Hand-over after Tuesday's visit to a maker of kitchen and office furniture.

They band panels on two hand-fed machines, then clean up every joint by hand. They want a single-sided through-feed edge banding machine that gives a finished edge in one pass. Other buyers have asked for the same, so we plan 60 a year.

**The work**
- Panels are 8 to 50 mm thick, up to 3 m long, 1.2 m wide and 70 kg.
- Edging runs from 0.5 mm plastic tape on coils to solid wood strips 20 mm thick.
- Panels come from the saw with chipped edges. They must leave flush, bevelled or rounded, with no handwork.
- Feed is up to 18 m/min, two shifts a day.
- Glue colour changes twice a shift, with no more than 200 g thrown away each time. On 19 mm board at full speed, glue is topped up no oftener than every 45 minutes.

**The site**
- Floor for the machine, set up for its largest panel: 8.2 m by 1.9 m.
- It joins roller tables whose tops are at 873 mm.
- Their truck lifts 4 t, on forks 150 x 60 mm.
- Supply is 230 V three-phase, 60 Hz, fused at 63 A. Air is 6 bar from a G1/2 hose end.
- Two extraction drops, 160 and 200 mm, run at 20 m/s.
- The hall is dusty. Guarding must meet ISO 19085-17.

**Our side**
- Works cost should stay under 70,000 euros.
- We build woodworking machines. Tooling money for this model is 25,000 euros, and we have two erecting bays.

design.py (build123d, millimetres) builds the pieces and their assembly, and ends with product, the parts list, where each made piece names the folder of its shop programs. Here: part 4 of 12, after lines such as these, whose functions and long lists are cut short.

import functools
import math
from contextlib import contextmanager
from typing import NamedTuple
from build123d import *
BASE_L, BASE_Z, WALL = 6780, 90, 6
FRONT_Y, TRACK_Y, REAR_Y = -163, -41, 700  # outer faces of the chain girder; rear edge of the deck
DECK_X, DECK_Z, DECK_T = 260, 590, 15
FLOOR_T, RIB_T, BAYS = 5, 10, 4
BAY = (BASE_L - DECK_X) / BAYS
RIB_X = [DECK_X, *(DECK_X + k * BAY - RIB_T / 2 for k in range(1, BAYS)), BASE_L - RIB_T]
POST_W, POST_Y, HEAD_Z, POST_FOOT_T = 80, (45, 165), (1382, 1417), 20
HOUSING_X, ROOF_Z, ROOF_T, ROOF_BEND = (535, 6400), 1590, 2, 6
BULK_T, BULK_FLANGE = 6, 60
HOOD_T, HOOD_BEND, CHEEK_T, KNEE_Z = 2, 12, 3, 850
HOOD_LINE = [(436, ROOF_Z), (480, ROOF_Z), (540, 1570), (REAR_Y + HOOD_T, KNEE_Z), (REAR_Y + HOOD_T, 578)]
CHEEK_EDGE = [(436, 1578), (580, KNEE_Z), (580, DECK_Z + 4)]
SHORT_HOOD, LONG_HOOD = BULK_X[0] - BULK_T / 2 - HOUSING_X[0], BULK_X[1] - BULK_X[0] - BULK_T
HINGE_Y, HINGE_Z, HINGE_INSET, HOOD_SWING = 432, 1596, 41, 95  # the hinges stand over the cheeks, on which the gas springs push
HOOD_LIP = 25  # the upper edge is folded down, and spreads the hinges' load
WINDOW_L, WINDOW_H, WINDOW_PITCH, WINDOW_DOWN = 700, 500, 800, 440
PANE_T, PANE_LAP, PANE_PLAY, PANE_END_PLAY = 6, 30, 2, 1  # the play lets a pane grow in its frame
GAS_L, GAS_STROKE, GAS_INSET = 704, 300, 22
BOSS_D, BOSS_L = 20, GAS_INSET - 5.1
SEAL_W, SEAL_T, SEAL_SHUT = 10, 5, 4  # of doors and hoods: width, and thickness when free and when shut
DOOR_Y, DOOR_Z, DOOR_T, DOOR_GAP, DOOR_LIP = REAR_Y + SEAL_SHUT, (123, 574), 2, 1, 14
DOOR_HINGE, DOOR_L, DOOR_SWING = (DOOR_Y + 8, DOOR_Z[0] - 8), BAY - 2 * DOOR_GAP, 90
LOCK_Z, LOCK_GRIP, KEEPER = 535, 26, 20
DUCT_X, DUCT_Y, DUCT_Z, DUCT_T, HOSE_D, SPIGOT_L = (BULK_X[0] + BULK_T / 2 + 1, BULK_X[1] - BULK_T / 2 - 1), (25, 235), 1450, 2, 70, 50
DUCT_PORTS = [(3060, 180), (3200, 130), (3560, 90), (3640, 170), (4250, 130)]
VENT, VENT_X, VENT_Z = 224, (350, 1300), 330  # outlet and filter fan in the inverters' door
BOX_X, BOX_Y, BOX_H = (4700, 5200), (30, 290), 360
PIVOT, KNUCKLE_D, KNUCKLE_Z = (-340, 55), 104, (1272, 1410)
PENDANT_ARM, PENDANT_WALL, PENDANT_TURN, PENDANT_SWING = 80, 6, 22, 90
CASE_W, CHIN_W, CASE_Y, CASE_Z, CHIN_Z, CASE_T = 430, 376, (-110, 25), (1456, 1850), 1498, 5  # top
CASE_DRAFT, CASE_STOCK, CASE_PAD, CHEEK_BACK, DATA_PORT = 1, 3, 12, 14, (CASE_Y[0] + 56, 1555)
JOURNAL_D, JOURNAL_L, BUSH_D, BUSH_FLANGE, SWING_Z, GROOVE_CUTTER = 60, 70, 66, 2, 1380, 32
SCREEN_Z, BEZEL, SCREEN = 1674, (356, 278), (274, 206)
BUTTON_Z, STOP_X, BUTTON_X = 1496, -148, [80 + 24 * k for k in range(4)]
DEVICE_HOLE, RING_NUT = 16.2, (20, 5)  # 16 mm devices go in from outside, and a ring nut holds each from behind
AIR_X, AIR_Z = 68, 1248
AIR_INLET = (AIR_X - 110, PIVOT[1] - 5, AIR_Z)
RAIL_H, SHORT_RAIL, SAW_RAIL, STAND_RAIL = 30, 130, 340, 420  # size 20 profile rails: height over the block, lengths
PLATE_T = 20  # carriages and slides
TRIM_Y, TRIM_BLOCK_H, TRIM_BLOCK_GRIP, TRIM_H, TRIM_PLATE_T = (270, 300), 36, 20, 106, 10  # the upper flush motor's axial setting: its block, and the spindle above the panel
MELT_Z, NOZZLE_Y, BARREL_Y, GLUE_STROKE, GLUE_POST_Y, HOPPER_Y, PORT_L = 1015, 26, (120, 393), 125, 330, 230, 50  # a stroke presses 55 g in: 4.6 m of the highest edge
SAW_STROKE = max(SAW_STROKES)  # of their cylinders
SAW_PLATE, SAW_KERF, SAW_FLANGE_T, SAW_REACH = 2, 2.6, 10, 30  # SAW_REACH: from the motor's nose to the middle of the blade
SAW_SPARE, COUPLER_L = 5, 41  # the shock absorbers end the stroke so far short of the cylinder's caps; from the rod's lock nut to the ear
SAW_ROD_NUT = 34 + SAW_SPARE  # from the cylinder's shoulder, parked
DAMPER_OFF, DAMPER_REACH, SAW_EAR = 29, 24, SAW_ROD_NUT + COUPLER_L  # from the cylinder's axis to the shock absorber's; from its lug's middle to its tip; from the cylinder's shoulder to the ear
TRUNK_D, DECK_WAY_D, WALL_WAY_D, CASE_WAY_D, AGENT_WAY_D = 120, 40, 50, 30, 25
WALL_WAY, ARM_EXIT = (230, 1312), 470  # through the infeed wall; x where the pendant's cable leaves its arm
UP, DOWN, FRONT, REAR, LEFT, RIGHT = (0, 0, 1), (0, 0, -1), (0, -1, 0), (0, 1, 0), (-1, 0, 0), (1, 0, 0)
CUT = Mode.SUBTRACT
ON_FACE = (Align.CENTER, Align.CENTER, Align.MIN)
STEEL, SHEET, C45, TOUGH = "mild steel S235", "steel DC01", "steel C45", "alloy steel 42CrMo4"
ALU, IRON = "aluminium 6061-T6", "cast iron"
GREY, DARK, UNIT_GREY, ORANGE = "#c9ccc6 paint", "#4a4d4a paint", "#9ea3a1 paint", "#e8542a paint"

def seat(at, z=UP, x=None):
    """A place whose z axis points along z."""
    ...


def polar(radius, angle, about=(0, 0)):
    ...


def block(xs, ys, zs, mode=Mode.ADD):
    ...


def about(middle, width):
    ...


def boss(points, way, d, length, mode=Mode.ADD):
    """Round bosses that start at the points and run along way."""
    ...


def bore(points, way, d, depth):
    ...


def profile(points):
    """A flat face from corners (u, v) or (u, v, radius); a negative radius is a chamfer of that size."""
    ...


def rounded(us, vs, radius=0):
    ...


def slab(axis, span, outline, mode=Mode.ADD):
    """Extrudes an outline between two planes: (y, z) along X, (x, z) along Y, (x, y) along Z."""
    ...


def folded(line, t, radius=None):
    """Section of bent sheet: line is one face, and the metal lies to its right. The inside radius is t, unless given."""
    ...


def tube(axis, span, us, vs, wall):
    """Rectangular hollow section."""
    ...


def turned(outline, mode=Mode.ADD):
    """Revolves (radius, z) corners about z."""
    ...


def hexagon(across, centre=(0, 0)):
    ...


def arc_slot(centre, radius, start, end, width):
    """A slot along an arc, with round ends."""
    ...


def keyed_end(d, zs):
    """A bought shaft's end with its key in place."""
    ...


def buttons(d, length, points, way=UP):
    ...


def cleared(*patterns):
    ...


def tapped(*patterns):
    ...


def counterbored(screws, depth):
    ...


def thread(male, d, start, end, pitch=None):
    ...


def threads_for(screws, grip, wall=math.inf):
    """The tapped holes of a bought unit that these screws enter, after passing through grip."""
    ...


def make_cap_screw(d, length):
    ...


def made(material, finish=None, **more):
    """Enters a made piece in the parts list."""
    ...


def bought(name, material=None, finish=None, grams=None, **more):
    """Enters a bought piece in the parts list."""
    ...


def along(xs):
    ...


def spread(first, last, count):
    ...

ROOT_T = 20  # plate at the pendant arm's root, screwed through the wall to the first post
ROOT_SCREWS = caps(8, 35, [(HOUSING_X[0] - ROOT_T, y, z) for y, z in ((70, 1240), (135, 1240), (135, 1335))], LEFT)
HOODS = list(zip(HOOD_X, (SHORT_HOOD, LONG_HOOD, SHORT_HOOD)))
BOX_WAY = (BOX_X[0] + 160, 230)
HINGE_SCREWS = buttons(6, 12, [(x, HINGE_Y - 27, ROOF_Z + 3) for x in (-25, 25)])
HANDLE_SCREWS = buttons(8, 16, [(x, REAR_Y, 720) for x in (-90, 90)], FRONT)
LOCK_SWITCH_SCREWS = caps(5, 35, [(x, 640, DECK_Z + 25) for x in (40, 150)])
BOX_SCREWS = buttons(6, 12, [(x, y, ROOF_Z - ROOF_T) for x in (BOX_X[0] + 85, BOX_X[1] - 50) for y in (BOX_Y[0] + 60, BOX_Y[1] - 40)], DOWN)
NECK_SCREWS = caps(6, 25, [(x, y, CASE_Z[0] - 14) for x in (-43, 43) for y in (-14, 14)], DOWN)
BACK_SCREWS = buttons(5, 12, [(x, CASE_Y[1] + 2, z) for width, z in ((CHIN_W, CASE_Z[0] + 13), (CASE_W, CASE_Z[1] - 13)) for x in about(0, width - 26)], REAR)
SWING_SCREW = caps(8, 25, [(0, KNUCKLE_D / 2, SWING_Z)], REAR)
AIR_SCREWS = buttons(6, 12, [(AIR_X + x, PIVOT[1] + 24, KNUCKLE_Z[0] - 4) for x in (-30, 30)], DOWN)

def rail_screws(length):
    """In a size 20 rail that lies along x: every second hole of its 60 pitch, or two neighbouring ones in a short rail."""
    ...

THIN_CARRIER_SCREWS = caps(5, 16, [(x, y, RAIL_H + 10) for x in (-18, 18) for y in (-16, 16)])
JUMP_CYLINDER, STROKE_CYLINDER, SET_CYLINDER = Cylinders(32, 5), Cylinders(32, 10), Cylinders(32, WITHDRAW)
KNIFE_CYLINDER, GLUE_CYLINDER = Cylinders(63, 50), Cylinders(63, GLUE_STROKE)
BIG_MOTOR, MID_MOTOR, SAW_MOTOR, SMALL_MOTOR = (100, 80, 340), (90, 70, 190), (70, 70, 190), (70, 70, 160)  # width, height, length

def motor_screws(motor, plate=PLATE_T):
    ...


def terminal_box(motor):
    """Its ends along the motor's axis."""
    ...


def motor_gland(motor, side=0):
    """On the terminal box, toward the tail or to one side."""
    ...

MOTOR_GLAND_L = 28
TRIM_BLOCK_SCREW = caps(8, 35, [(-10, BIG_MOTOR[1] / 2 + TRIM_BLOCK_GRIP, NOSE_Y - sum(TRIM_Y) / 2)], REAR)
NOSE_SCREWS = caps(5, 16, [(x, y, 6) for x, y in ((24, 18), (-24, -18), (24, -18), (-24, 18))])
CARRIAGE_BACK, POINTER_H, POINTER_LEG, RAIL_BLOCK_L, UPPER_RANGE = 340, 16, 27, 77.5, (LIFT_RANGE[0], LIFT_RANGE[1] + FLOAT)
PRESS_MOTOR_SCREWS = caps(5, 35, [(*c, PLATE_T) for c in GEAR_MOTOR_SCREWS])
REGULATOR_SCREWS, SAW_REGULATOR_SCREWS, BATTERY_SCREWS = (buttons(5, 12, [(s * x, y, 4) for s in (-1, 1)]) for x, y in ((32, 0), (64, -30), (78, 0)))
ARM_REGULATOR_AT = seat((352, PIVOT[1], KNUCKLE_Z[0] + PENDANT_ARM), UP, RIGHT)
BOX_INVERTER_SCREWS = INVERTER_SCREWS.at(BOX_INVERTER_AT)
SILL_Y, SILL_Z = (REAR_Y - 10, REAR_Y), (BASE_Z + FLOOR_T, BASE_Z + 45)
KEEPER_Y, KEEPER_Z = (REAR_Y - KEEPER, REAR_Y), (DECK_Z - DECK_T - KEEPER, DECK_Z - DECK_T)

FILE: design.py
@made(SHEET, GREY)
def make_roof_duct():
    top = ROOF_Z - ROOF_T
    with BuildPart() as duct:  # the two bulkheads close its ends
        slab("X", DUCT_X, folded([(DUCT_Y[1], top), (DUCT_Y[1], DUCT_Z), (DUCT_Y[0], DUCT_Z), (DUCT_Y[0], top)], DUCT_T, ROOF_BEND))
        bore([(*p, DUCT_Z) for p in DUCT_PORTS], UP, HOSE_D - 3, DUCT_T)
    return duct.part


ENCLOSURE = "steel enclosure 500 x 360 x 260 with glazed door and filter fan 24 V, IP54"
BOX_ELBOW_D, BOX_ELBOW_R, BOX_ELBOW_OUT = 70, 60, 125  # the fan's air pipe leaves the side wall, and turns up
BOX_ELBOW_AT = seat((BOX_X[0], 222, ROOF_Z + 140), LEFT, UP)
BOX_HINGE = (BOX_X[0] + 6, BOX_Y[0] + 6)
BOX_WINDOW = rounded((BOX_X[0] + 110, BOX_X[1] - 90), (ROOF_Z + 60, ROOF_Z + BOX_H - 70), 30)


@bought(ENCLOSURE, "steel", GREY, 9500, threads=[thread(False, 6, s.position + (0, 0, ROOF_T), s.position + (0, 0, 12)) for s in BOX_SCREWS.seats] + threads_for(BOX_INVERTER_SCREWS, 4))
def make_roof_box():
    ys, zs = (BOX_Y[0] + 14, BOX_Y[1]), (ROOF_Z, ROOF_Z + BOX_H)
    with BuildPart() as box:
        slab("Y", ys, rounded(BOX_X, zs, 3))
        block((BOX_X[0] + 1.5, BOX_X[1] - 1.5), (ys[0], ys[1] - 1.5), (zs[0] + 1.5, zs[1] - 1.5), CUT)
        for z in (zs[0], zs[1] - 12):  # hinge lugs
            block((BOX_X[0], BOX_X[0] + 12), (BOX_Y[0], ys[0] + 4), (z, z + 12))
        boss([(*BOX_HINGE, zs[0] + 1)], UP, 6, BOX_H - 2)
        bore([BOX_ELBOW_AT.position], RIGHT, BOX_ELBOW_D - 6, 1.5)
        slab("X", (BOX_X[0] - 2, BOX_X[0]), rounded((62, 152), (zs[1] - 125, zs[1] - 25), 4))  # blanking plate
        slab("Z", (ROOF_Z, ROOF_Z + BULK_T), rounded(about(BOX_WAY[0], 80), about(BOX_WAY[1], 80), 5))  # gland plate
        boss([s.position + (0, 0, ROOF_T) for s in BOX_SCREWS.seats], UP, 14, 10)  # weld nuts
        boss([s.position + (0, 4, 0) for s in BOX_INVERTER_SCREWS.seats], REAR, 14, 10)
        bore([(*BOX_WAY, ROOF_Z)], UP, WALL_WAY_D, BULK_T)
        tapped(BOX_SCREWS, BOX_INVERTER_SCREWS)
    return box.part


@bought(ENCLOSURE, "aluminium", "#85898c paint", 800)
def make_roof_box_elbow():
    r, bend, out = BOX_ELBOW_D / 2, BOX_ELBOW_R, BOX_ELBOW_OUT
    with BuildPart() as cap:  # union nut, and a hood over the air slots
        turned([(r - 3, 0), (r, 0), (r, 25), (r + 6, 25, -2), (r + 6, 45, -2), (r - 2, 45), (r - 2, 58), (r + 15, 58), (r + 15, 64, 2), (14, 76), (11, 92, 4), (0, 92), (0, 61), (r - 6, 61), (r - 6, 40), (r - 3, 40)])
        with Locations((0, 0, 52)), PolarLocations(r - 4, 6):
            Box(12, 22, 9, mode=CUT)
    with BuildPart() as elbow:  # z out of the wall, x up
        turned([(r - 3, 0), (64, 0), (64, 8, 2), (r + 9, 10, 4), (r + 7, 34, 2), (r, 34), (r, out - bend), (r - 3, out - bend)])  # flange
        add([Pos(*polar(55, a), 8) * make_cap_screw(6, 8) for a in range(45, 360, 90)])
        with BuildSketch(Plane.XY.offset(out - bend)) as pipe:
            Circle(r)
            Circle(r - 3, mode=CUT)
        revolve(pipe.sketch, Axis((bend, 0, out - bend), REAR), 90)
        add(seat((bend, 0, out), RIGHT, DOWN) * cap.part)
    return elbow.part


@bought(ENCLOSURE, "steel", GREY, 2000)
def make_roof_box_door():
    zs = (ROOF_Z + 12.2, ROOF_Z + BOX_H - 12.2)
    with BuildPart() as door:
        block((BOX_HINGE[0], BOX_X[1]), (BOX_Y[0], BOX_Y[0] + 12), zs)
        block((BOX_X[1] - 20, BOX_X[1]), (BOX_Y[0], BOX_Y[0] + 14), zs)
        boss([(*BOX_HINGE, zs[0])], UP, 12, zs[1] - zs[0])
        bore([(*BOX_HINGE, zs[0])], UP, 6.1, zs[1] - zs[0])
        slab("Y", (BOX_Y[0], BOX_Y[0] + 12), BOX_WINDOW, CUT)
        boss([(BOX_X[1] - 40, BOX_Y[0], ROOF_Z + BOX_H / 2)], FRONT, 30, 25)  # latch knob
        boss([(BOX_X[0] + 65, BOX_Y[0], zs[1] - 30)], FRONT, 34, 14)  # blanking cap
    return door.part


@bought(ENCLOSURE, "PC", "clear", 320)
def make_roof_box_pane():
    with BuildPart() as pane:
        slab("Y", (BOX_Y[0] + 2, BOX_Y[0] + 6), BOX_WINDOW)
    return pane.part


def window_places(length):
    """On the sloping face, z pointing outward."""
    top, knee = (Vector(0, *HOOD_LINE[k]) for k in (2, 3))
    down = (knee - top).normalized()
    out, count = Vector(0, -down.Z, down.Y), round(length / WINDOW_PITCH)
    return [seat(top + down * WINDOW_DOWN + Vector(length / 2 + WINDOW_PITCH * (k - (count - 1) / 2), 0, 0), out, RIGHT) for k in range(count)]


def hood_section():
    """The outer face from the lip to the lower edge, and back along the inner face."""
    line = [(HOOD_LINE[0][0], ROOF_Z - HOOD_LIP), *HOOD_LINE]
    tight, wide = folded(line, HOOD_T), folded(line, HOOD_T, HOOD_BEND)
    return [*tight[:2], *wide[2:-2], *tight[-2:]]


def hood(length):
    with BuildPart() as skin:
        slab("X", (0, length), hood_section())
        extrude([at * profile(rounded(about(0, WINDOW_L), about(0, WINDOW_H), 40)) for at in window_places(length)], amount=2 * HOOD_T, both=True, mode=CUT)
        cleared(HANDLE_SCREWS.at(Pos(length / 2, 0, 0)), PANE_STOP.at(*window_places(length)))
    return skin.part


@made(SHEET, DARK)
def make_short_hood():
    return hood(SHORT_HOOD)


@made(SHEET, DARK)
def make_long_hood():
    return hood(LONG_HOOD)


@made(STEEL, DARK)
def make_hood_cheek():
    inside = hood_section()[len(HOOD_LINE) + 1:]
    with BuildPart() as cheek:
        slab("X", (0, CHEEK_T), [*CHEEK_EDGE[1:], (REAR_Y, CHEEK_EDGE[2][1]), *inside[1:-1], (inside[-1][0], CHEEK_EDGE[0][1] - 10)])
    return cheek.part


HOOD_LAND = 20  # at each end of its seal a hood bears on the deck itself


DOOR_SEAL_Z = (SILL_Z[1] - SEAL_W, DECK_Z - DECK_T - KEEPER + SEAL_W)
SEAL_L = 2 * BAYS * BAY + len(RIB_X) * (DOOR_SEAL_Z[1] - DOOR_SEAL_Z[0] - 2 * SEAL_W) + sum(length - 2 * HOOD_LAND for _, length in HOODS)


@bought(f"self-adhesive hollow seal profile {SEAL_W} x {SEAL_T}, {SEAL_L / 1000:.0f} m cut to length", "rubber EPDM", "black rubber", round(0.03 * SEAL_L))
def make_door_seal():
    ys, (low, high), rebate = (REAR_Y, REAR_Y + SEAL_T), DOOR_SEAL_Z, REAR_Y - SEAL_SHUT
    with BuildPart() as frame:  # round each bay, on the faces of sill, ribs and lock keeper, and for each hood in a rebate of the deck's edge
        block((DECK_X, BASE_L), ys, DOOR_SEAL_Z)
        for left, right in zip(RIB_X, RIB_X[1:]):
            block((left + RIB_T, right), ys, (low + SEAL_W, high - SEAL_W), CUT)
        for x, length in HOODS:
            block((x + HOOD_LAND, x + length - HOOD_LAND), (rebate, rebate + SEAL_T), (DECK_Z - SEAL_W, DECK_Z))
    return frame.part


@made("PC", "clear")
def make_window():
    with BuildPart() as pane:
        slab("Z", (0, PANE_T), rounded(about(0, WINDOW_PITCH - PANE_STOP.d - PANE_END_PLAY), about(0, WINDOW_H + 2 * PANE_LAP), 10))
    return pane.part


FRAME_H = PANE_T + 0.5 + HOOD_T
FRAME_TAB = 60  # length of the folded feet on which a window frame stands, two on each side of each pane
PANE_STOP = buttons(5, 12, [(WINDOW_PITCH / 2, 0, FRAME_H)])  # shuts the frame behind each pane


def window_frame(length):
    """Its feet are welded to the hood on three sides; the panes slide in between the two from the fourth."""
    middles, t = [k * WINDOW_PITCH for k in range(len(window_places(length)))], HOOD_T
    half, start, end = WINDOW_H / 2 + PANE_LAP + PANE_PLAY / 2 + t, (PANE_STOP.d - WINDOW_PITCH - PANE_END_PLAY) / 2 - t, middles[-1] + WINDOW_PITCH / 2 + 18
    with BuildPart() as frame:
        slab("Z", (FRAME_H - t, FRAME_H), rounded((start + 5 * t, end), about(0, 2 * half - 10 * t), 5))
        for x in (x for middle in middles for x in about(middle, WINDOW_PITCH / 2)):
            slab("X", about(x, FRAME_TAB), folded([(-half, 0), (-half, FRAME_H), (half, FRAME_H), (half, 0)], t))
        for y in about(0, half):
            slab("Y", about(y, FRAME_TAB), folded([(start, 0), (start, FRAME_H), (start + 20, FRAME_H)], t))
        for middle in middles:
            slab("Z", (0, FRAME_H), rounded(about(middle, WINDOW_L), about(0, WINDOW_H), 40), CUT)
        tapped(PANE_STOP.at(*along(middles)))
    return frame.part


@made(SHEET, DARK)
def make_short_window_frame():
    return window_frame(SHORT_HOOD)


@made(SHEET, DARK)
def make_long_window_frame():
    return window_frame(LONG_HOOD)


HINGE = "steel butt hinge 80 x 80 x 3 with a stop at 95 degrees, one leaf drilled and one to weld on"


def hinge_leaf(side):
    """side: -1 for the leaf on the roof, with the pin and the outer knuckles, 1 for the hood's."""
    knuckles = [(-40, -15), (15, 40)] if side < 0 else [(-14.9, 14.9)]
    with BuildPart() as leaf:
        block((-40, 40), (HINGE_Y + side * 7.5, HINGE_Y + side * 40), (ROOF_Z, ROOF_Z + 3))
        for xs in knuckles:
            block(xs, (HINGE_Y, HINGE_Y + side * 8), (ROOF_Z, ROOF_Z + 3))
            boss([(xs[0], HINGE_Y, HINGE_Z)], RIGHT, 11.8, xs[1] - xs[0])
        boss([(-40, HINGE_Y, HINGE_Z)], RIGHT, *((5.9, 80) if side < 0 else (6, 80, CUT)))
        if side < 0:
            face = polar(HINGE_Z - ROOF_Z - 3, HOOD_SWING - 90, (HINGE_Y, HINGE_Z))  # where the open leaf passes the pin
            slab("X", about(0, 24), [(HINGE_Y - 40, ROOF_Z + 3), (HINGE_Y - 7.5, ROOF_Z + 3), (HINGE_Y - 7.5, HINGE_Z + 5), polar(12, HOOD_SWING, face), polar(30, HOOD_SWING, face), (HINGE_Y - 14, HINGE_Z + 30, 8)])
            cleared(HINGE_SCREWS)
    return leaf.part


@bought(HINGE, STEEL, DARK, 260)
def make_hinge_fixed_leaf():
    return hinge_leaf(-1)


@bought(HINGE, STEEL, DARK, 85)
def make_hinge_moving_leaf():
    return hinge_leaf(1)


@bought("bow handle 180, M8", "PA6-GF30", "black plastic", 110, threads=threads_for(HANDLE_SCREWS, HOOD_T))
def make_hood_handle():
    y = REAR_Y + HOOD_T
    with BuildPart() as handle:
        slab("Z", about(720, 22), [(-100, y), (-100, y + 52, 22), (100, y + 52, 22), (100, y), (80, y), (80, y + 36, 8), (-80, y + 36, 8), (-80, y)])
        tapped(HANDLE_SCREWS)
    return handle.part


KEY_Y, KEY_Z = 632, DECK_Z + 17  # the key's tip, 28 deep in the switch


@bought("angled actuator key of the guard interlock, for hinged guards, holds 1300 N, to weld on", "stainless steel 304", "stainless steel", 130)
def make_interlock_key():
    with BuildPart() as key:
        slab("X", about(0, 15), folded([(REAR_Y, KEY_Z + 33), (REAR_Y, KEY_Z), (KEY_Y, KEY_Z)], 3))
        slab("Y", (REAR_Y - 3, REAR_Y), rounded(about(0, 90), (KEY_Z + 15, KEY_Z + 65), 5))  # spreads the lock's pull on the hood's skin
        slab("Z", (KEY_Z, KEY_Z + 3), rounded(about(0, 8), (KEY_Y + 4, KEY_Y + 14), 1), CUT)  # the switch's locking cam turns into this window
    return key.part


@bought("guard interlock with locking solenoid, 1300 N, 24 V", "PA6-GF30", "black plastic", 450)
def make_door_switch():
    with BuildPart() as switch:
        slab("Z", (DECK_Z, DECK_Z + 40), rounded((-20, 170), (620, 660), 4))
        block(about(0, 18), (KEY_Y - 3, 660), (KEY_Z - 2, KEY_Z + 11), CUT)
        counterbored(LOCK_SWITCH_SCREWS, 15)
    return switch.part


GAS = "gas spring with eyes 10/22, stroke 300, length 704, 700 N, with shoulder screws"


def gas_eye(way):
    boss([(0, 0, -5)], UP, 16, 10)
    block((0, way * 24), about(0, 10), (-4, 4))
    bore([(0, 0, -5)], UP, 8.1, 10)


@bought(GAS, STEEL, "black paint", 270)
def make_gas_spring_tube():
    with BuildPart() as tube_:  # along x from its eye
        gas_eye(1)
        boss([(24, 0, 0)], RIGHT, 22, 353)
        bore([(30, 0, 0)], RIGHT, 18, GAS_STROKE + 20)
        bore([(30, 0, 0)], RIGHT, 10.1, 347)
    return tube_.part


@bought(GAS, "steel", "chrome", 236)
def make_gas_spring_rod():
    piston = GAS_L - GAS_STROKE - 50  # from the eye to the piston's face
    with BuildPart() as rod:
        gas_eye(-1)
        boss([(-24, 0, 0)], LEFT, 10, piston - 24)
        boss([(-piston, 0, 0)], LEFT, 17.9, 18)
    return rod.part


@made(STEEL, DARK)
def make_strut_boss():
    with BuildPart() as pivot:  # from the plane of the hood's end; it stands on a cheek or bulkhead, or in a hole of an end wall
        boss([(0, 0, CHEEK_T)], UP, BOSS_D, BOSS_L - CHEEK_T)
        bore([(0, 0, BOSS_L)], DOWN, 6, BOSS_L)  # tapped M6
    return pivot.part


@bought(GAS, "steel", "zinc steel", 12, threads=[thread(True, 6, (0, 0, BOSS_L), (0, 0, BOSS_L - 11))])
def make_strut_screw():
    head = GAS_INSET + CHEEK_T + 5.1
    with BuildPart() as shoulder_screw:
        turned([(0, BOSS_L - 11), (3, BOSS_L - 11), (3, BOSS_L), (4, BOSS_L), (4, head), (6.5, head), (6.5, head + 5.5), (0, head + 5.5)])
        slab("Z", (head + 2.5, head + 5.5), [polar(2.3, a) for a in range(0, 360, 60)], CUT)
    return shoulder_screw.part

def door(vents=()):
    ys = (DOOR_Y, DOOR_Y + DOOR_T)
    with BuildPart() as leaf:  # the lip stiffens it, and is its handle
        slab("X", (0, DOOR_L), folded([(DOOR_Y, DOOR_Z[0]), (DOOR_Y, DOOR_Z[1]), (DOOR_Y + DOOR_LIP, DOOR_Z[1])], DOOR_T, 3))
        block(about(DOOR_L / 2, 22), ys, about(LOCK_Z, 22), CUT)
        for x in vents:
            block(about(x, VENT), ys, about(VENT_Z, VENT), CUT)
    return leaf.part


@made(SHEET, GREY)
def make_cabinet_door():
    return door()


@made(SHEET, GREY)
def make_vented_door():
    return door(VENT_X)


def filter_grille():
    """On the door's outer face; four barbs snap behind the sheet."""
    half = VENT / 2 - 0.1
    with BuildPart() as grille:
        slab("X", about(0, VENT + 31), [(-half - 15, 0), (half + 15, 0), (half + 15, 24, -10), (-half - 15, 24, -10)])
        tube("Z", (-18, 0), about(0, 2 * half), about(0, 2 * half), 2)
        for x in about(0, VENT / 2):
            for s in (-1, 1):
                slab("X", about(x, 20), [(s * half, -DOOR_T), (s * (half + 0.7), -DOOR_T), (s * half, -DOOR_T - 6)])
        for y in spread(-90, 90, 13):  # louvres
            block(about(0, 190), about(y, 8), (0, 24), CUT)
    return grille.part


@bought("snap-in outlet grille with filter mat, for a 224 square opening", "ABS V0", "light grey plastic", 480)
def make_outlet_filter():
    return filter_grille()


@bought("snap-in filter fan for a 224 square opening, 180 m3/h, 24 V 30 W", "ABS V0", "light grey plastic", 1700)
def make_filter_fan():
    with BuildPart() as fan:
        add(filter_grille())
        slab("Z", (-21, -18), rounded(about(0, VENT - 0.2), about(0, VENT - 0.2), 3))
        boss([(0, 0, -21)], DOWN, 172, 90)
        bore([(0, 0, -18)], DOWN, 160, 93)
        boss([(0, 0, -50)], DOWN, 64, 61)  # motor
        for turn in (0, 90):  # its struts
            with Locations(Pos(0, 0, -108) * Rot(0, 0, turn)):
                Box(166, 8, 6)
    return fan.part


WELD_HINGE = "weld-on continuous hinge, knuckle 16, pin 8, with a stop at 90 degrees, cut to 1100"
WELD_HINGE_L, KNUCKLES = 1100, 11
KNUCKLE_L = WELD_HINGE_L / KNUCKLES
KNUCKLE_AT = spread(*about(0, WELD_HINGE_L - KNUCKLE_L), KNUCKLES)


@bought(WELD_HINGE, STEEL, GREY, 2050)
def make_door_hinge_pin():
    with BuildPart() as half:  # axis z, x away from the sill
        for z in KNUCKLE_AT[::2]:
            boss([(0, 0, z - KNUCKLE_L / 2)], UP, 15.6, KNUCKLE_L)
            block((REAR_Y - DOOR_HINGE[0], 24), (-6, 0), about(z, KNUCKLE_L))
        block((9, 24), (-6, 0), about(0, WELD_HINGE_L))  # the stop
        boss([(0, 0, -WELD_HINGE_L / 2)], UP, 8, WELD_HINGE_L)
    return half.part


@bought(WELD_HINGE, STEEL, GREY, 1700)
def make_door_hinge_socket():
    with BuildPart() as half:
        for zs in (about(z, KNUCKLE_L - 0.2) for z in KNUCKLE_AT[1::2]):
            boss([(0, 0, zs[0])], UP, 15.6, zs[1] - zs[0])
            block((-6, 0), (0, 9), zs)
        block((-6, 0), (9, 30), about(0, WELD_HINGE_L))
        bore([(0, 0, -WELD_HINGE_L / 2)], UP, 8.1, WELD_HINGE_L)
    return half.part


CAM_LOCK = "snap-in quarter-turn lock for a 22 square hole, square drive, grip 26, ramped tongue 32"


@bought(CAM_LOCK, "PA6", "black plastic", 14)
def make_cam_lock():
    half = 10.9
    with BuildPart() as lock:
        tube("Z", (-9, 0), about(0, 2 * half), about(0, 2 * half), 1.4)
        turned([(5.05, 0.1 - LOCK_GRIP), (8.6, 0.1 - LOCK_GRIP), (8.6, 0), (17, 0), (16, 5), (7.1, 5), (7.1, -6), (5.05, -6)])
        for s in (-1, 1):  # barbs
            slab("X", about(0, 10), [(s * half, -DOOR_T), (s * (half + 0.7), -DOOR_T), (s * half, -DOOR_T - 6)])
    return lock.part


@bought(CAM_LOCK, "zinc", "chrome", 22)
def make_cam_lock_spindle():
    with BuildPart() as drive_:
        turned([(0, -LOCK_GRIP), (5, -LOCK_GRIP), (5, -5.9), (7, -5.9), (7, -2), (0, -2)])
        block(about(0, 7), about(0, 7), (-LOCK_GRIP - 4, 4))
    return drive_.part


@bought(CAM_LOCK, "steel", "zinc steel", 20)
def make_cam_lock_tongue():
    zs = (-LOCK_GRIP - 4, -LOCK_GRIP)
    with BuildPart() as cam:
        slab("Z", zs, rounded(about(0, 18), (-9, 32), 4))
        block(about(0, 6.94), about(0, 6.94), zs, CUT)
        for s in (-1, 1):  # ramps that draw the door onto its seal
            slab("Y", (-9, 32), [(3.5 * s, zs[1]), (9 * s, zs[1]), (9 * s, zs[1] - 2)], CUT)
    return cam.part


@made(STEEL, GREY)
def make_lock_keeper():
    with BuildPart() as keeper:  # the lock's tongue goes behind it, and the seal lies on it
        block((RIB_X[0] + RIB_T, RIB_X[-1]), KEEPER_Y, KEEPER_Z)
    return keeper.part


# ================================================================ Pendant
PENDANT_ARM_Y, PENDANT_ARM_Z = about(PIVOT[1], PENDANT_ARM), (KNUCKLE_Z[0], KNUCKLE_Z[0] + PENDANT_ARM)


@made(STEEL, GREY)
def make_arm_root():
    with BuildPart() as plate:
        slab("X", (HOUSING_X[0] - ROOT_T, HOUSING_X[0]), rounded((PENDANT_ARM_Y[0] - 2, POST_Y[1]), (1220, 1356), 4))
        cleared(ROOT_SCREWS)
    return plate.part


@made(STEEL, GREY)
def make_pendant_arm():
    with BuildPart() as arm:
        tube("X", (PIVOT[0], HOUSING_X[0] - ROOT_T), PENDANT_ARM_Y, PENDANT_ARM_Z, PENDANT_WALL)
        bore([(*PIVOT, KNUCKLE_Z[0])], UP, KNUCKLE_D, PENDANT_ARM)
        bore([(ARM_EXIT, PENDANT_ARM_Y[1], WALL_WAY[1])], FRONT, WALL_WAY_D, PENDANT_WALL)
        tapped(AIR_SCREWS, REGULATOR_SCREWS.at(ARM_REGULATOR_AT))
    return arm.part


@made(STEEL, GREY)
def make_knuckle():
    low, top = KNUCKLE_Z
    with BuildPart() as knuckle:
        turned([(0, low), (KNUCKLE_D / 2, low, 3), (KNUCKLE_D / 2, top, 8), (BUSH_D / 2, top, -1), (BUSH_D / 2, top - JOURNAL_L - 2), (25, top - JOURNAL_L - 2), (25, low + 10), (0, low + 10)])
        bore([(0, 0, low + PENDANT_ARM / 2)], RIGHT, 40, KNUCKLE_D)  # cables
        tapped(SWING_SCREW)
    return knuckle.part


@made("acetal (POM)", "black plastic")
def make_swivel_bush():
    top, inside, outside = KNUCKLE_Z[1], JOURNAL_D / 2 + 0.05, BUSH_D / 2 + 0.04
    with BuildPart() as bush:  # the pendant's weight on its flange brakes the swing
        turned([(inside, top - JOURNAL_L), (outside, top - JOURNAL_L, -1), (outside, top), (37, top), (37, top + BUSH_FLANGE), (inside, top + BUSH_FLANGE, -1)])
        cleared(SWING_SCREW)
    return bush.part


def swing_groove():
    """Path of the cutter's middle: radius, first and last angle. The screw's tip meets the groove's run-out at each end of the swing."""
    path, tip = JOURNAL_D / 2 - 4 + GROOVE_CUTTER / 2, Vector(KNUCKLE_D / 2 - SWING_SCREW.length, SWING_SCREW.d / 2)
    run_out = math.acos((path ** 2 + tip.length ** 2 - (GROOVE_CUTTER / 2) ** 2) / (2 * path * tip.length))
    reach = round(PENDANT_SWING + math.degrees(math.atan2(tip.Y, tip.X) - run_out), 1)
    return path, 90 - PENDANT_TURN - reach, 90 - PENDANT_TURN + reach


@made(ALU, "#b4b6a8 paint")
def make_pendant_neck():
    top, r = KNUCKLE_Z[1] + BUSH_FLANGE, JOURNAL_D / 2 - 0.03
    with BuildPart() as neck:
        turned([(20, top - JOURNAL_L), (r, top - JOURNAL_L, -1.5), (r, top), (36, top), (36, top + 18), (55, top + 18, -1), (55, CASE_Z[0]), (20, CASE_Z[0])])
        slab("Z", about(SWING_Z, 9), arc_slot((0, 0), *swing_groove(), GROOVE_CUTTER), CUT)
        counterbored(NECK_SCREWS, 12)
    return neck.part


def pendant_casting():
    """The outside and the cored room: parted at the open back, with draft toward the face, and stock on the back and under the chin."""
    (front, rear), (low, top), t = CASE_Y, CASE_Z, CASE_T
    w, c, under, corner = CASE_W / 2, CHIN_W / 2, low - 2 * CASE_STOCK, 24
    grip = [(-w, CHIN_Z + 20, 3), (-w - 8, CHIN_Z + 17, 4), (-w - 8, CHIN_Z, 4)]
    outside = [(-c, under, 6), (c, under, 6), (c, CHIN_Z, 3), (w, CHIN_Z, 6), (w, top, 12), (-w, top, 12), *grip, (-c, CHIN_Z, 3)]
    half = [(60, low + CASE_PAD, 6), (75, low + t, 6), (c - t - corner, low + t, 6), (c - t, low + t + corner, 6), (c - t, CHIN_Z + t, 3), (w - t, CHIN_Z + t, 4),
            (w - t, top - t - corner, 6), (w - t - corner, top - t, 6)]

    def drawn_in(y, outline):
        """The body from the back to a face at y, whose side cheeks stand back."""
        with BuildPart() as body:
            extrude(Plane.XZ.offset(-rear - CASE_STOCK) * profile(outline), amount=rear + CASE_STOCK - y, taper=CASE_DRAFT)
            for s in (-1, 1):
                slab("Z", (under, top), [(s * c, y), (s * (CASE_W - c), y + 2 * CHEEK_BACK), (s * (CASE_W - c), y)], CUT)
        return body.part

    with BuildPart() as room:
        add(drawn_in(front + t, half + [(-x, z, r) for x, z, r in half[::-1]]))
        floor = [edge for face in room.faces() if face.normal_at().Y < -0.5 for edge in face.edges()]
        fillet([edge for edge in floor if floor.count(edge) == 1], 2)
    return drawn_in(front, outside), room.part


PANEL_CUT_OUT = rounded(about(0, BEZEL[0] - 20), about(0, BEZEL[1] - 20), 8)
DATA_PORT_AT, DATA_CAP = seat((3 - CASE_W / 2, *DATA_PORT), LEFT, FRONT), (32, 70)


@made("aluminium A356", "#c4c6b4 paint")
def make_pendant_case():
    front, t, (shell, room) = CASE_Y[0], CASE_T, pendant_casting()
    with BuildPart() as case:
        add(shell)
        add(room, mode=CUT)
        split(bisect_by=Plane.XZ.offset(-CASE_Y[1]))
        split(bisect_by=Plane.XY.offset(CASE_Z[0]))
        slab("Y", (front, front + t), [(x, SCREEN_Z + z, r) for x, z, r in PANEL_CUT_OUT], CUT)
        bore([(STOP_X, front, BUTTON_Z)], REAR, 22, t)  # tapped M22 x 1.5
        bore([(x, front, BUTTON_Z) for x in BUTTON_X], REAR, DEVICE_HOLE, t)
        bore([(0, 0, CASE_Z[0])], UP, CASE_WAY_D, 2 * CASE_PAD)
        extrude(DATA_PORT_AT * profile(rounded(about(0, DATA_CAP[0] + 1), about(0, DATA_CAP[1] + 1), 15.5)), amount=5, dir=LEFT, mode=CUT)  # seat of the data port
        bore([DATA_PORT_AT.position], RIGHT, DEVICE_HOLE, 2 * t)
        tapped(NECK_SCREWS, BACK_SCREWS)
    return case.part


@bought("data socket USB, M16 x 1, with oval cap", "PA6", "#b4b6a8 plastic", 25, threads=[thread(True, 16, (0, 0, 0), (0, 0, -10), 1)])
def make_data_port():
    with BuildPart() as port:
        slab("Z", (0, 8), rounded(about(0, DATA_CAP[0]), about(0, DATA_CAP[1]), 15))
        boss([(0, 0, 0)], DOWN, 16, 14)
    return port.part


DATA_WALL = CASE_T - 3 + (CASE_Y[1] + CASE_STOCK - DATA_PORT[0] + RING_NUT[0] / 2) * math.tan(math.radians(CASE_DRAFT))  # under the port's nut


@bought("ring nut M16 x 1 for panel devices, slotted", "PA6", "black plastic", 1, threads=[thread(False, 16, (0, 0, 0), (0, 0, -RING_NUT[1]), 1)])
def make_ring_nut():
    d, high = RING_NUT
    with BuildPart() as nut:
        turned(rounded((8, d / 2), (-high, 0)))
        block(about(0, 2), about(0, d), (-high, 1.5 - high), CUT)
    return nut.part


@made(SHEET, "#c4c6b4 paint")
def make_pendant_back():
    w, c = CASE_W / 2, CHIN_W / 2
    with BuildPart() as back:
        slab("Y", (CASE_Y[1], CASE_Y[1] + 2), [(-c, CASE_Z[0], 6), (c, CASE_Z[0], 6), (c, CHIN_Z, 3), (w, CHIN_Z, 6), (w, CASE_Z[1], 12), (-w, CASE_Z[1], 12), (-w, CHIN_Z, 6), (-c, CHIN_Z, 3)])
        cleared(BACK_SCREWS)
    return back.part


TOUCH = "touch panel 15 inch, cut-out 336 x 258, 24 V 24 W"


CLAMP_SCREWS = buttons(5, 12, [(BEZEL[0] / 2 - 25, y, -63) for y in (-80, 80)], DOWN)


@bought(TOUCH, "PC-ABS V0", "#8d9298 plastic", 4200, threads=threads_for(CLAMP_SCREWS.at(Rot(0, 0, 0), Rot(0, 0, 180)), 3))
def make_touch_panel():
    with BuildPart() as panel:
        slab("Z", (0, 4), rounded(about(0, BEZEL[0]), about(0, BEZEL[1]), 5))
        slab("Z", (-60, 0), PANEL_CUT_OUT)
        block(about(0, SCREEN[0] + 3), about(0, SCREEN[1] + 3), (1, 4), CUT)
        tapped(CLAMP_SCREWS.at(Rot(0, 0, 0), Rot(0, 0, 180)))
    return panel.part


@made(STEEL, "zinc steel")
def make_panel_clamp():
    x = BEZEL[0] / 2 - 5
    with BuildPart() as clamp:  # presses the case's face against the bezel
        slab("Y", about(0, 190), folded([(x - 32, -60), (x, -60), (x, -CASE_T)], 3))
        cleared(CLAMP_SCREWS)
    return clamp.part


@bought(TOUCH, "glass", "black glass", 275)
def make_touch_screen():
    with BuildPart() as screen:
        block(about(0, SCREEN[0]), about(0, SCREEN[1]), (1, 3))
    return screen.part


STOP = "mushroom stop button, 32 head, latching, 2 NC, 24 V"


@bought(STOP, "PA6", "yellow plastic", 45, threads=[thread(True, 22, (0, 0, 0), (0, 0, -13), 1.5)])
def make_stop_button_body():
    with BuildPart() as body:
        turned([(0, -45), (10.5, -45), (10.5, -13), (11, -13), (11, 0), (21, 0), (21, 4), (15, 16), (6.1, 16), (6.1, 4), (0, 4)])
    return body.part


@bought(STOP, "PA6", "#9c2a2a plastic", 12)
def make_stop_button_head():
    with BuildPart() as head:
        turned([(0, 9), (6, 9), (6, 21), (16, 21), (16, 39, 6), (0, 39)])
    return head.part


def push_button():
    with BuildPart() as button:
        turned([(0, -35), (7.5, -35), (7.5, -10), (8, -10), (8, 0), (0, 0)])
        slab("Z", (0, 7), rounded(about(0, 20), about(0, 24), 2))
    return button.part


BUTTON_THREAD = [thread(True, 16, (0, 0, 0), (0, 0, -10), 1)]


@bought("push button 16 mm, black, 1 NO, 24 V", "PA6", "black plastic", 12, threads=BUTTON_THREAD)
def make_feed_button():
    return push_button()


@bought("pilot lamp 16 mm, white, 24 V", "PA6", "white plastic", 12, threads=BUTTON_THREAD)
def make_ready_lamp():
    return push_button()


@bought("push button 16 mm, red, 1 NC, 24 V", "PA6", "red plastic", 12, threads=BUTTON_THREAD)
def make_off_button():
    return push_button()


@bought("push button 16 mm, green, 1 NO, 24 V", "PA6", "#1d4a34 plastic", 12, threads=BUTTON_THREAD)
def make_on_button():
    return push_button()


@made(SHEET, UNIT_GREY)
def make_arm_shield():
    y, (low, top) = PENDANT_ARM_Y[0], PENDANT_ARM_Z
    with BuildPart() as shield:
        slab("X", (290, 420), folded([(y, low + 10), (y - 28, low + 10), (y - 28, low + 46), (y - 2, top + 12)], 2))
    return shield.part


AIR_UNIT = "air service unit G1/2, filter-regulator with lockable dump valve, 3000 L/min"


@bought(AIR_UNIT, "aluminium, zinc and PC", "black plastic", 1300, threads=[thread(False, 20.96, AIR_INLET, Vector(AIR_INLET) + (14, 0, 0), 1.814)])
def make_air_service_unit():
    y, top = PIVOT[1], KNUCKLE_Z[0]
    with BuildPart() as unit:
        block(about(AIR_X, 90), (y - 30, y + 34), (top - 4, top))
        slab("Z", (1205, top - 4), rounded(about(AIR_X, 80), (y - 36, y + 16), 8))
        boss([AIR_INLET], RIGHT, 30, 230)
        bore([AIR_INLET], RIGHT, 20.96, 16)  # G1/2 port
        boss([(AIR_X + 143, y - 28, AIR_Z - 2)], FRONT, 12, 10)
        block((AIR_X + 115, AIR_X + 172), (y - 28, y + 20), (1222, top - 4))
        boss([(AIR_X, y - 10, 1205)], DOWN, 48, 85)  # bowl
        boss([(AIR_X, y - 10, 1120)], DOWN, 12, 35)  # drain
        cleared(AIR_SCREWS)
    return unit.part


@bought(AIR_UNIT, "PA6", "#a8201e plastic", 40)
def make_dump_valve_knob():
    with BuildPart() as knob:
        boss([(AIR_X + 143, PIVOT[1] - 28, AIR_Z - 2)], FRONT, 42, 16)
        bore([(AIR_X + 143, PIVOT[1] - 28, AIR_Z - 2)], FRONT, 12, 10)
    return knob.part


# ================================================================ Bought parts of the units
PROFILE_RAIL = "profile rail and carriage 20, standard, cut to length, 17.8 kN"


def rail_section(play):
    w, waist = 10 + play, 7.3 + play
    return [(-w, 0), (w, 0), (w, 7), (waist, 9.5), (waist, 12), (w, 14.5), (w, 17.5 + play), (-w, 17.5 + play), (-w, 14.5), (-waist, 12), (-waist, 9.5), (-w, 7)]


def profile_rail(length):
    with BuildPart() as rail:  # rail 20
        slab("X", about(0, length), rail_section(0))
        counterbored(rail_screws(length), 9)
    return rail.part


@bought(PROFILE_RAIL, "steel", "steel", 290)
def make_short_rail():
    return profile_rail(SHORT_RAIL)


@bought(PROFILE_RAIL, "steel", "steel", 750)
def make_saw_rail():
    return profile_rail(SAW_RAIL)


@bought(PROFILE_RAIL, "steel", "steel", 930)
def make_stand_rail():
    return profile_rail(STAND_RAIL)


@bought(PROFILE_RAIL, "steel", "steel", 300, threads=threads_for(THIN_CARRIER_SCREWS, 10))
def make_rail_block():
    with BuildPart() as carriage:  # square block 20
        block(about(0, 50.5), about(0, 44), (4.6, RAIL_H))
        block(about(0, RAIL_BLOCK_L), about(0, 43), (4.6, RAIL_H - 1))  # end caps with wipers
        boss([(RAIL_BLOCK_L / 2, 0, RAIL_H - 6)], RIGHT, 6.5, 7)  # grease nipple
        slab("X", about(0, 80), rail_section(0.05), CUT)
        tapped(THIN_CARRIER_SCREWS)
    return carriage.part


REED_D, REED_L = 4, 24


def cylinder_name(size):
    extras = {KNIFE_CYLINDER: ", with one reed switch fitted", GLUE_CYLINDER: ", with two reed switches fitted", STROKE_CYLINDER: ", FKM seals for 150 C"}.get(size, "")
    return f"compact air cylinder {size.bore} x {size.stroke}, outside thread with lock nut, magnetic piston, {round(0.6 * math.pi * size.bore ** 2 / 4)} N at 6 bar{extras}"


def cylinder_body(size, through=False, front=False, sensed=()):
    """Reed switches tell the sensed places of the rod."""
    switches = [size.reed_at(place) * reed_switch() for place in sensed]
    side, (rod, d) = size.side, {32: (12, 6), 63: (16, 8)}[size.bore]
    corners = [(x, y, 0) for x in about(0, 2 * size.corners[0][0]) for y in about(0, 2 * size.corners[0][0])]
    with BuildPart() as body:
        slab("Z", (0, size.length), rounded(about(0, side), about(0, side), side / 10))
        bore([(0, 0, 14)], UP, size.bore, size.stroke + 12)
        bore([(0, 0, 14)], UP, rod + 0.1, size.length)
        bore(corners, UP, 0.85 * d + (0.2 if through else 0), size.length)
        if not through:
            bore([(x, y, front * (size.length - 2 * d - 1)) for x, y, _ in corners], UP, d, 2 * d + 1)
        bore(size.ports, REAR, 9.73, 6)
        bore([(size.reed_at(0).position.X, 0, 0)], UP, REED_D, size.length)  # sensor slot
        for switch in switches:
            add(switch)
    return body.part


def reed_switch():
    """For a round sensor slot, with its locking screw."""
    with BuildPart() as switch:
        boss([(0, 0, -REED_L / 2)], UP, REED_D, REED_L)
        block((0, 5), about(0, 2.5), about(0, REED_L))
        boss([(5, 0, REED_L / 2 - 3)], RIGHT, 2, 0.5)
    return switch.part


def cylinder_rod(size):
    rod, stud, across = {32: (12, 10, 17), 63: (16, 12, 19)}[size.bore]
    nut = (size.shoulder - stud / 2, size.shoulder)
    with BuildPart() as part:  # drawn in one with its lock nut
        turned([(0, 14), (size.bore / 2 - 0.05, 14), (size.bore / 2 - 0.05, 26), (rod / 2, 26), (rod / 2, nut[0] - 1), (stud / 2, nut[0] - 1), (stud / 2, size.tip), (0, size.tip)])
        slab("Z", nut, hexagon(across))
    return part.part


def body_of(size, grams, through=False, front=False):
    return bought(cylinder_name(size), "aluminium", "aluminium", grams, threads=[] if through else threads_for(size.front_screws(15) if front else size.rear_screws(15), 15))


def rod_of(size, grams):
    return bought(cylinder_name(size), "stainless steel", "stainless steel", grams, threads=[thread(True, {32: 10, 63: 12}[size.bore], (0, 0, size.shoulder), (0, 0, size.tip), 1.25)])


@body_of(JUMP_CYLINDER, 245)
def make_jump_cylinder():
    return cylinder_body(JUMP_CYLINDER)


@rod_of(JUMP_CYLINDER, 70)
def make_jump_cylinder_rod():
    return cylinder_rod(JUMP_CYLINDER)


@body_of(STROKE_CYLINDER, 260, True)
def make_stroke_cylinder():
    return cylinder_body(STROKE_CYLINDER, True)


@rod_of(STROKE_CYLINDER, 75)
def make_stroke_cylinder_rod():
    return cylinder_rod(STROKE_CYLINDER)


@body_of(SET_CYLINDER, 325)
def make_set_cylinder():
    return cylinder_body(SET_CYLINDER)


@rod_of(SET_CYLINDER, 95)
def make_set_cylinder_rod():
    return cylinder_rod(SET_CYLINDER)


@body_of(KNIFE_CYLINDER, 950)
def make_knife_cylinder():
    return cylinder_body(KNIFE_CYLINDER, sensed=[0])


@rod_of(KNIFE_CYLINDER, 260)
def make_knife_cylinder_rod():
    return cylinder_rod(KNIFE_CYLINDER)


@body_of(GLUE_CYLINDER, 1420, front=True)
def make_glue_cylinder():
    return cylinder_body(GLUE_CYLINDER, front=True, sensed=[0, GLUE_STROKE])


@rod_of(GLUE_CYLINDER, 380)
def make_glue_cylinder_rod():
    return cylinder_rod(GLUE_CYLINDER)


def rod_hole(at, size, out):
    """The tapped hole that takes a cylinder's rod, which stands out by so much."""
    with Locations(at * Pos(0, 0, size.shoulder + out)):
        Cylinder({32: 5, 63: 6}[size.bore], 20, align=ON_FACE, mode=CUT)


ROUND_CYLINDER = f"nose-mounted air cylinder, bore 25, stroke {SAW_STROKE + 2 * SAW_SPARE}, with reed switch 24 V on a band, 295 N at 6 bar"
SAW_BARREL = -SAW_STROKE - 2 * SAW_SPARE - 47  # the floor of its bore
SAW_PORTS, SAW_REED = [(15, 0, z - 8.5) for z in (SAW_BARREL, 0)], (22, 0, SAW_BARREL + 15)  # G1/8; the switch tells that the saw is parked


@bought(ROUND_CYLINDER, "stainless steel 304 and aluminium", "aluminium", 290, threads=[thread(True, 22, (0, 0, 0), (0, 0, 22), 1.5)])
def make_saw_cylinder():
    with BuildPart() as body:  # mini cylinder 25
        turned([(0, SAW_BARREL - 17), (15, SAW_BARREL - 17), (15, SAW_BARREL), (13.25, SAW_BARREL), (13.25, -17), (15, -17), (15, 0), (11, 0), (11, 22), (5.05, 22), (5.05, -17), (12.5, -17), (12.5, SAW_BARREL), (0, SAW_BARREL)])
        bore(SAW_PORTS, LEFT, 9.73, 6)
        turned(rounded((13.25, 14), about(SAW_REED[2], 8)))
        block((13, SAW_REED[0]), about(0, 7), about(SAW_REED[2], REED_L))
    return body.part


@bought(ROUND_CYLINDER, "stainless steel", "chrome", 244, threads=[thread(True, 10, (0, 0, SAW_ROD_NUT), (0, 0, SAW_ROD_NUT + 16), 1.25)])
def make_saw_cylinder_rod():
    piston, tip = (SAW_BARREL + SAW_SPARE, SAW_BARREL + SAW_SPARE + 30), SAW_ROD_NUT + 16
    with BuildPart() as rod:  # drawn in one with its lock nut
        turned([(0, piston[0]), (12.45, piston[0]), (12.45, piston[1]), (5, piston[1]), (5, tip), (0, tip)])
        slab("Z", (SAW_ROD_NUT - 5, SAW_ROD_NUT), hexagon(17))
    return rod.part


@bought("self-aligning rod coupler M10 x 1.25, for 2 off centre and 4 degrees, 2500 N, with lock nut", "steel", "zinc steel", 150,
        threads=[thread(False, 10, (0, 0, SAW_ROD_NUT), (0, 0, SAW_ROD_NUT + 20), 1.25), thread(True, 10, (0, 0, SAW_EAR), (0, 0, SAW_EAR + 16), 1.25)])
def make_rod_coupler():
    with BuildPart() as coupler:  # in the cylinder's frame; it keeps the errors of the weldments off the rod; its floating ball isn't drawn
        slab("Z", (SAW_ROD_NUT, SAW_ROD_NUT + 10), hexagon(19))
        turned([(0, SAW_ROD_NUT + 10), (15, SAW_ROD_NUT + 10, -2), (15, SAW_EAR - 8, -2), (5, SAW_EAR - 8), (5, SAW_EAR + 16), (0, SAW_EAR + 16)])
        slab("Z", (SAW_EAR - 5, SAW_EAR), hexagon(17))
        bore([(0, 0, SAW_ROD_NUT)], UP, 10, 20)
    return coupler.part


def motor_case(size, cowl=0, side=0):
    width, high, length = size
    gland, lid = motor_gland(size, side), -width / 2 - 34
    with BuildPart() as case:
        slab("Z", (cowl - length, 0), rounded(about(0, width), about(0, high), 5))
        slab("Z", terminal_box(size), [(-width / 2, 5 - high / 2), (-width / 2, high / 2 - 5), (lid, high / 2 - 5, 3), (lid, 5 - high / 2, 3)])
        seam = (lid + 4, lid + 4.6)  # of the box's lid
        block(seam, about(0, high), terminal_box(size), CUT)
        block(seam, about(0, high - 11), [z + s * 0.5 for z, s in zip(terminal_box(size), (1, -1))])
        with Locations(gland):  # cable gland M16
            Cylinder(7.5, MOTOR_GLAND_L, align=ON_FACE)
        for across, start, long in ((20, 0, 4), (18, 9, 7)):
            extrude(gland * Pos(0, 0, start) * profile(hexagon(across)), amount=long)
        turned([(0, 0), (12.55, 0), (12.55, -20), (20.1, -20), (20.1, -100), (0, -100)], CUT)
        tapped(motor_screws(size), NOSE_SCREWS, *[TRIM_BLOCK_SCREW] * (size == BIG_MOTOR))
    return case.part


def motor_threads(size):
    return threads_for(motor_screws(size), PLATE_T) + threads_for(NOSE_SCREWS, 6) + threads_for(TRIM_BLOCK_SCREW, TRIM_BLOCK_GRIP) * (size == BIG_MOTOR)


RETAINING = {8: (32, 5, 15), 10: (28, 7, 18), 16: (42, 9, 26)}  # diameter and height of the washer (M8) or of the head to DIN 6367, and the length under it
END_THREAD = {15: 8, 20: 10, 22: 10, 30: 16}  # by the shaft's diameter


def arbor(d, collar, seat_length):
    """A keyed seat, 1 shorter than the tool's hub, tapped for the retaining screw."""
    end = collar + seat_length - 1
    keyed_end(d, (collar, end))
    bore([(0, 0, end)], DOWN, END_THREAD[d], RETAINING[END_THREAD[d]][2] + 6)


def motor_shaft(d, collar, seat_length):
    with BuildPart() as shaft:
        turned([(0, -99.9), (20, -99.9), (20, -20.1), (12.5, -20.1), (12.5, collar - 8), (d / 2 + 4, collar - 8), (d / 2 + 4, collar), (0, collar)])
        arbor(d, collar, seat_length)
    return shaft.part


def end_thread(d, collar, seat_length):
    end = collar + seat_length - 1
    return [thread(False, END_THREAD[d], (0, 0, end), (0, 0, end - RETAINING[END_THREAD[d]][2] - 4))]


BIG_SEAT, MID_SEAT, SAW_SEAT, BUFFER_SEAT = (30, 25, 40), (20, 42, 20), (22, SAW_REACH - SAW_PLATE / 2 - SAW_FLANGE_T, SAW_PLATE + 2 * SAW_FLANGE_T), (20, 46, 24)  # diameter, nose to collar, length
COWL_L = 8
BIG = "high-frequency motor 2 kW, 12000 rpm, 200 Hz, 100 x 80, shaft 30"
MID = "high-frequency motor 1 kW, 12000 rpm, 200 Hz, 90 x 70, shaft 20"
SAW = "high-frequency motor 0.45 kW, 12000 rpm, 200 Hz, 70 x 70, shaft 22"
BUFFER = "buffing motor 0.18 kW, 2800 rpm, 230 V, 70 x 70, shaft 20"


@bought(BIG, "aluminium and steel", "#8e9090 paint", 9800, threads=motor_threads(BIG_MOTOR))
def make_cutter_motor():
    return motor_case(BIG_MOTOR, COWL_L)


@bought(BIG, "PA6", "#3c3e40 plastic", 35)
def make_cutter_motor_cowl():
    width, high, length = BIG_MOTOR
    zs = (-length, 3 - length)
    with BuildPart() as cowl:
        slab("Z", (-length, COWL_L - length), rounded(about(0, width), about(0, high), 5))
        block(about(0, width - 8), about(0, high - 8), (zs[1], COWL_L - length), CUT)
        bore([(0, 0, -length)], UP, 54, 3)
        for r in (7, 21):  # fan grille: two rings and four bars
            turned(rounded(about(r, 2.4), zs))
        for x in spread(-19.5, 19.5, 4):
            block(about(x, 2), about(0, 56), zs)
    return cowl.part


@bought(BIG, "steel", "steel", 1700, threads=end_thread(*BIG_SEAT))
def make_cutter_motor_shaft():
    return motor_shaft(*BIG_SEAT)


@bought(MID, "aluminium and steel", "#8e9090 paint", 4600, threads=motor_threads(MID_MOTOR))
def make_fine_motor():
    return motor_case(MID_MOTOR)


@bought(MID, "steel", "steel", 1000, threads=end_thread(*MID_SEAT))
def make_fine_motor_shaft():
    return motor_shaft(*MID_SEAT)


@bought(SAW, "aluminium and steel", "#a8a8a0 paint", 2700, threads=motor_threads(SAW_MOTOR))
def make_left_hand_saw_motor():
    return motor_case(SAW_MOTOR, side=1)


@bought(SAW, "steel", "steel", 700, threads=end_thread(*SAW_SEAT))
def make_saw_motor_shaft():
    return motor_shaft(*SAW_SEAT)


@bought(BUFFER, "aluminium and steel", "#8e9090 paint", 2400, threads=motor_threads(SMALL_MOTOR))
def make_buffer_motor():
    return motor_case(SMALL_MOTOR)


@bought(BUFFER, "steel", "steel", 700, threads=end_thread(*BUFFER_SEAT))
def make_buffer_motor_shaft():
    return motor_shaft(*BUFFER_SEAT)


@bought("self-locking cap screw M8 x 20 with captive shaft end washer 32 x 5", "steel", "blackened steel", 44, threads=[thread(True, 8, (0, 0, 0), (0, 0, -RETAINING[8][2]))])
def make_tool_screw():
    across, high, length = RETAINING[8]
    with BuildPart() as screw:
        add(Pos(0, 0, high) * make_cap_screw(8, high + length))
        boss([(0, 0, 0)], UP, across, high)
    return screw.part


def retaining_screw(d):
    across, high, length = RETAINING[d]
    with BuildPart() as screw:
        turned([(0, -length), (d / 2, -length, -0.5), (d / 2, 0), (across / 2, 0), (across / 2, high, -0.5), (0, high)])
        for a in range(45, 360, 90):  # leaves a cross for the wrench
            bore([(*polar(0.5 * across, a), high)], DOWN, 0.45 * across, high - 2)
    return screw.part


def retaining(d, grams):
    return bought(f"cutter retaining screw DIN 6367 M{d}, self-locking by a polyamide patch", "steel", "blackened steel", grams, threads=[thread(True, d, (0, 0, 0), (0, 0, -RETAINING[d][2]))])


@retaining(10, 35)
def make_small_retaining_screw():
    return retaining_screw(10)


@retaining(16, 110)
def make_large_retaining_screw():
    return retaining_screw(16)


def gear_motor():
    """Output face on z = 0, shaft toward +z."""
    with BuildPart() as case:
        slab("Z", (-60, 0), rounded(about(0, 82), about(0, 82), 6))
        turned([(0, -60), (39, -60), (39, -185, 6), (0, -185)])
        turned([(0, 0), (10.05, 0), (10.05, -10), (15.1, -10), (15.1, -40), (0, -40)], CUT)
        tapped(PRESS_MOTOR_SCREWS)
    return case.part


GEAR_SEAT, TAPE_SEAT = (15, 22, 40), (15, 12.5, 40)
TAPE_GEAR, PRESS_GEAR = "gear motor 90 W, 190 rpm at 60 Hz, 3.8 N m, 230 V three-phase, shaft 15", "gear motor 90 W, 50 rpm at 60 Hz, 14.3 N m, 230 V three-phase, shaft 15"  # both keep pace with the chain


def gear_motor_shaft(seat_size):
    collar = seat_size[1]
    with BuildPart() as shaft:
        turned([(0, -39.9), (15, -39.9), (15, -10.1), (10, -10.1), (10, collar), (0, collar)])
        arbor(*seat_size)
    return shaft.part
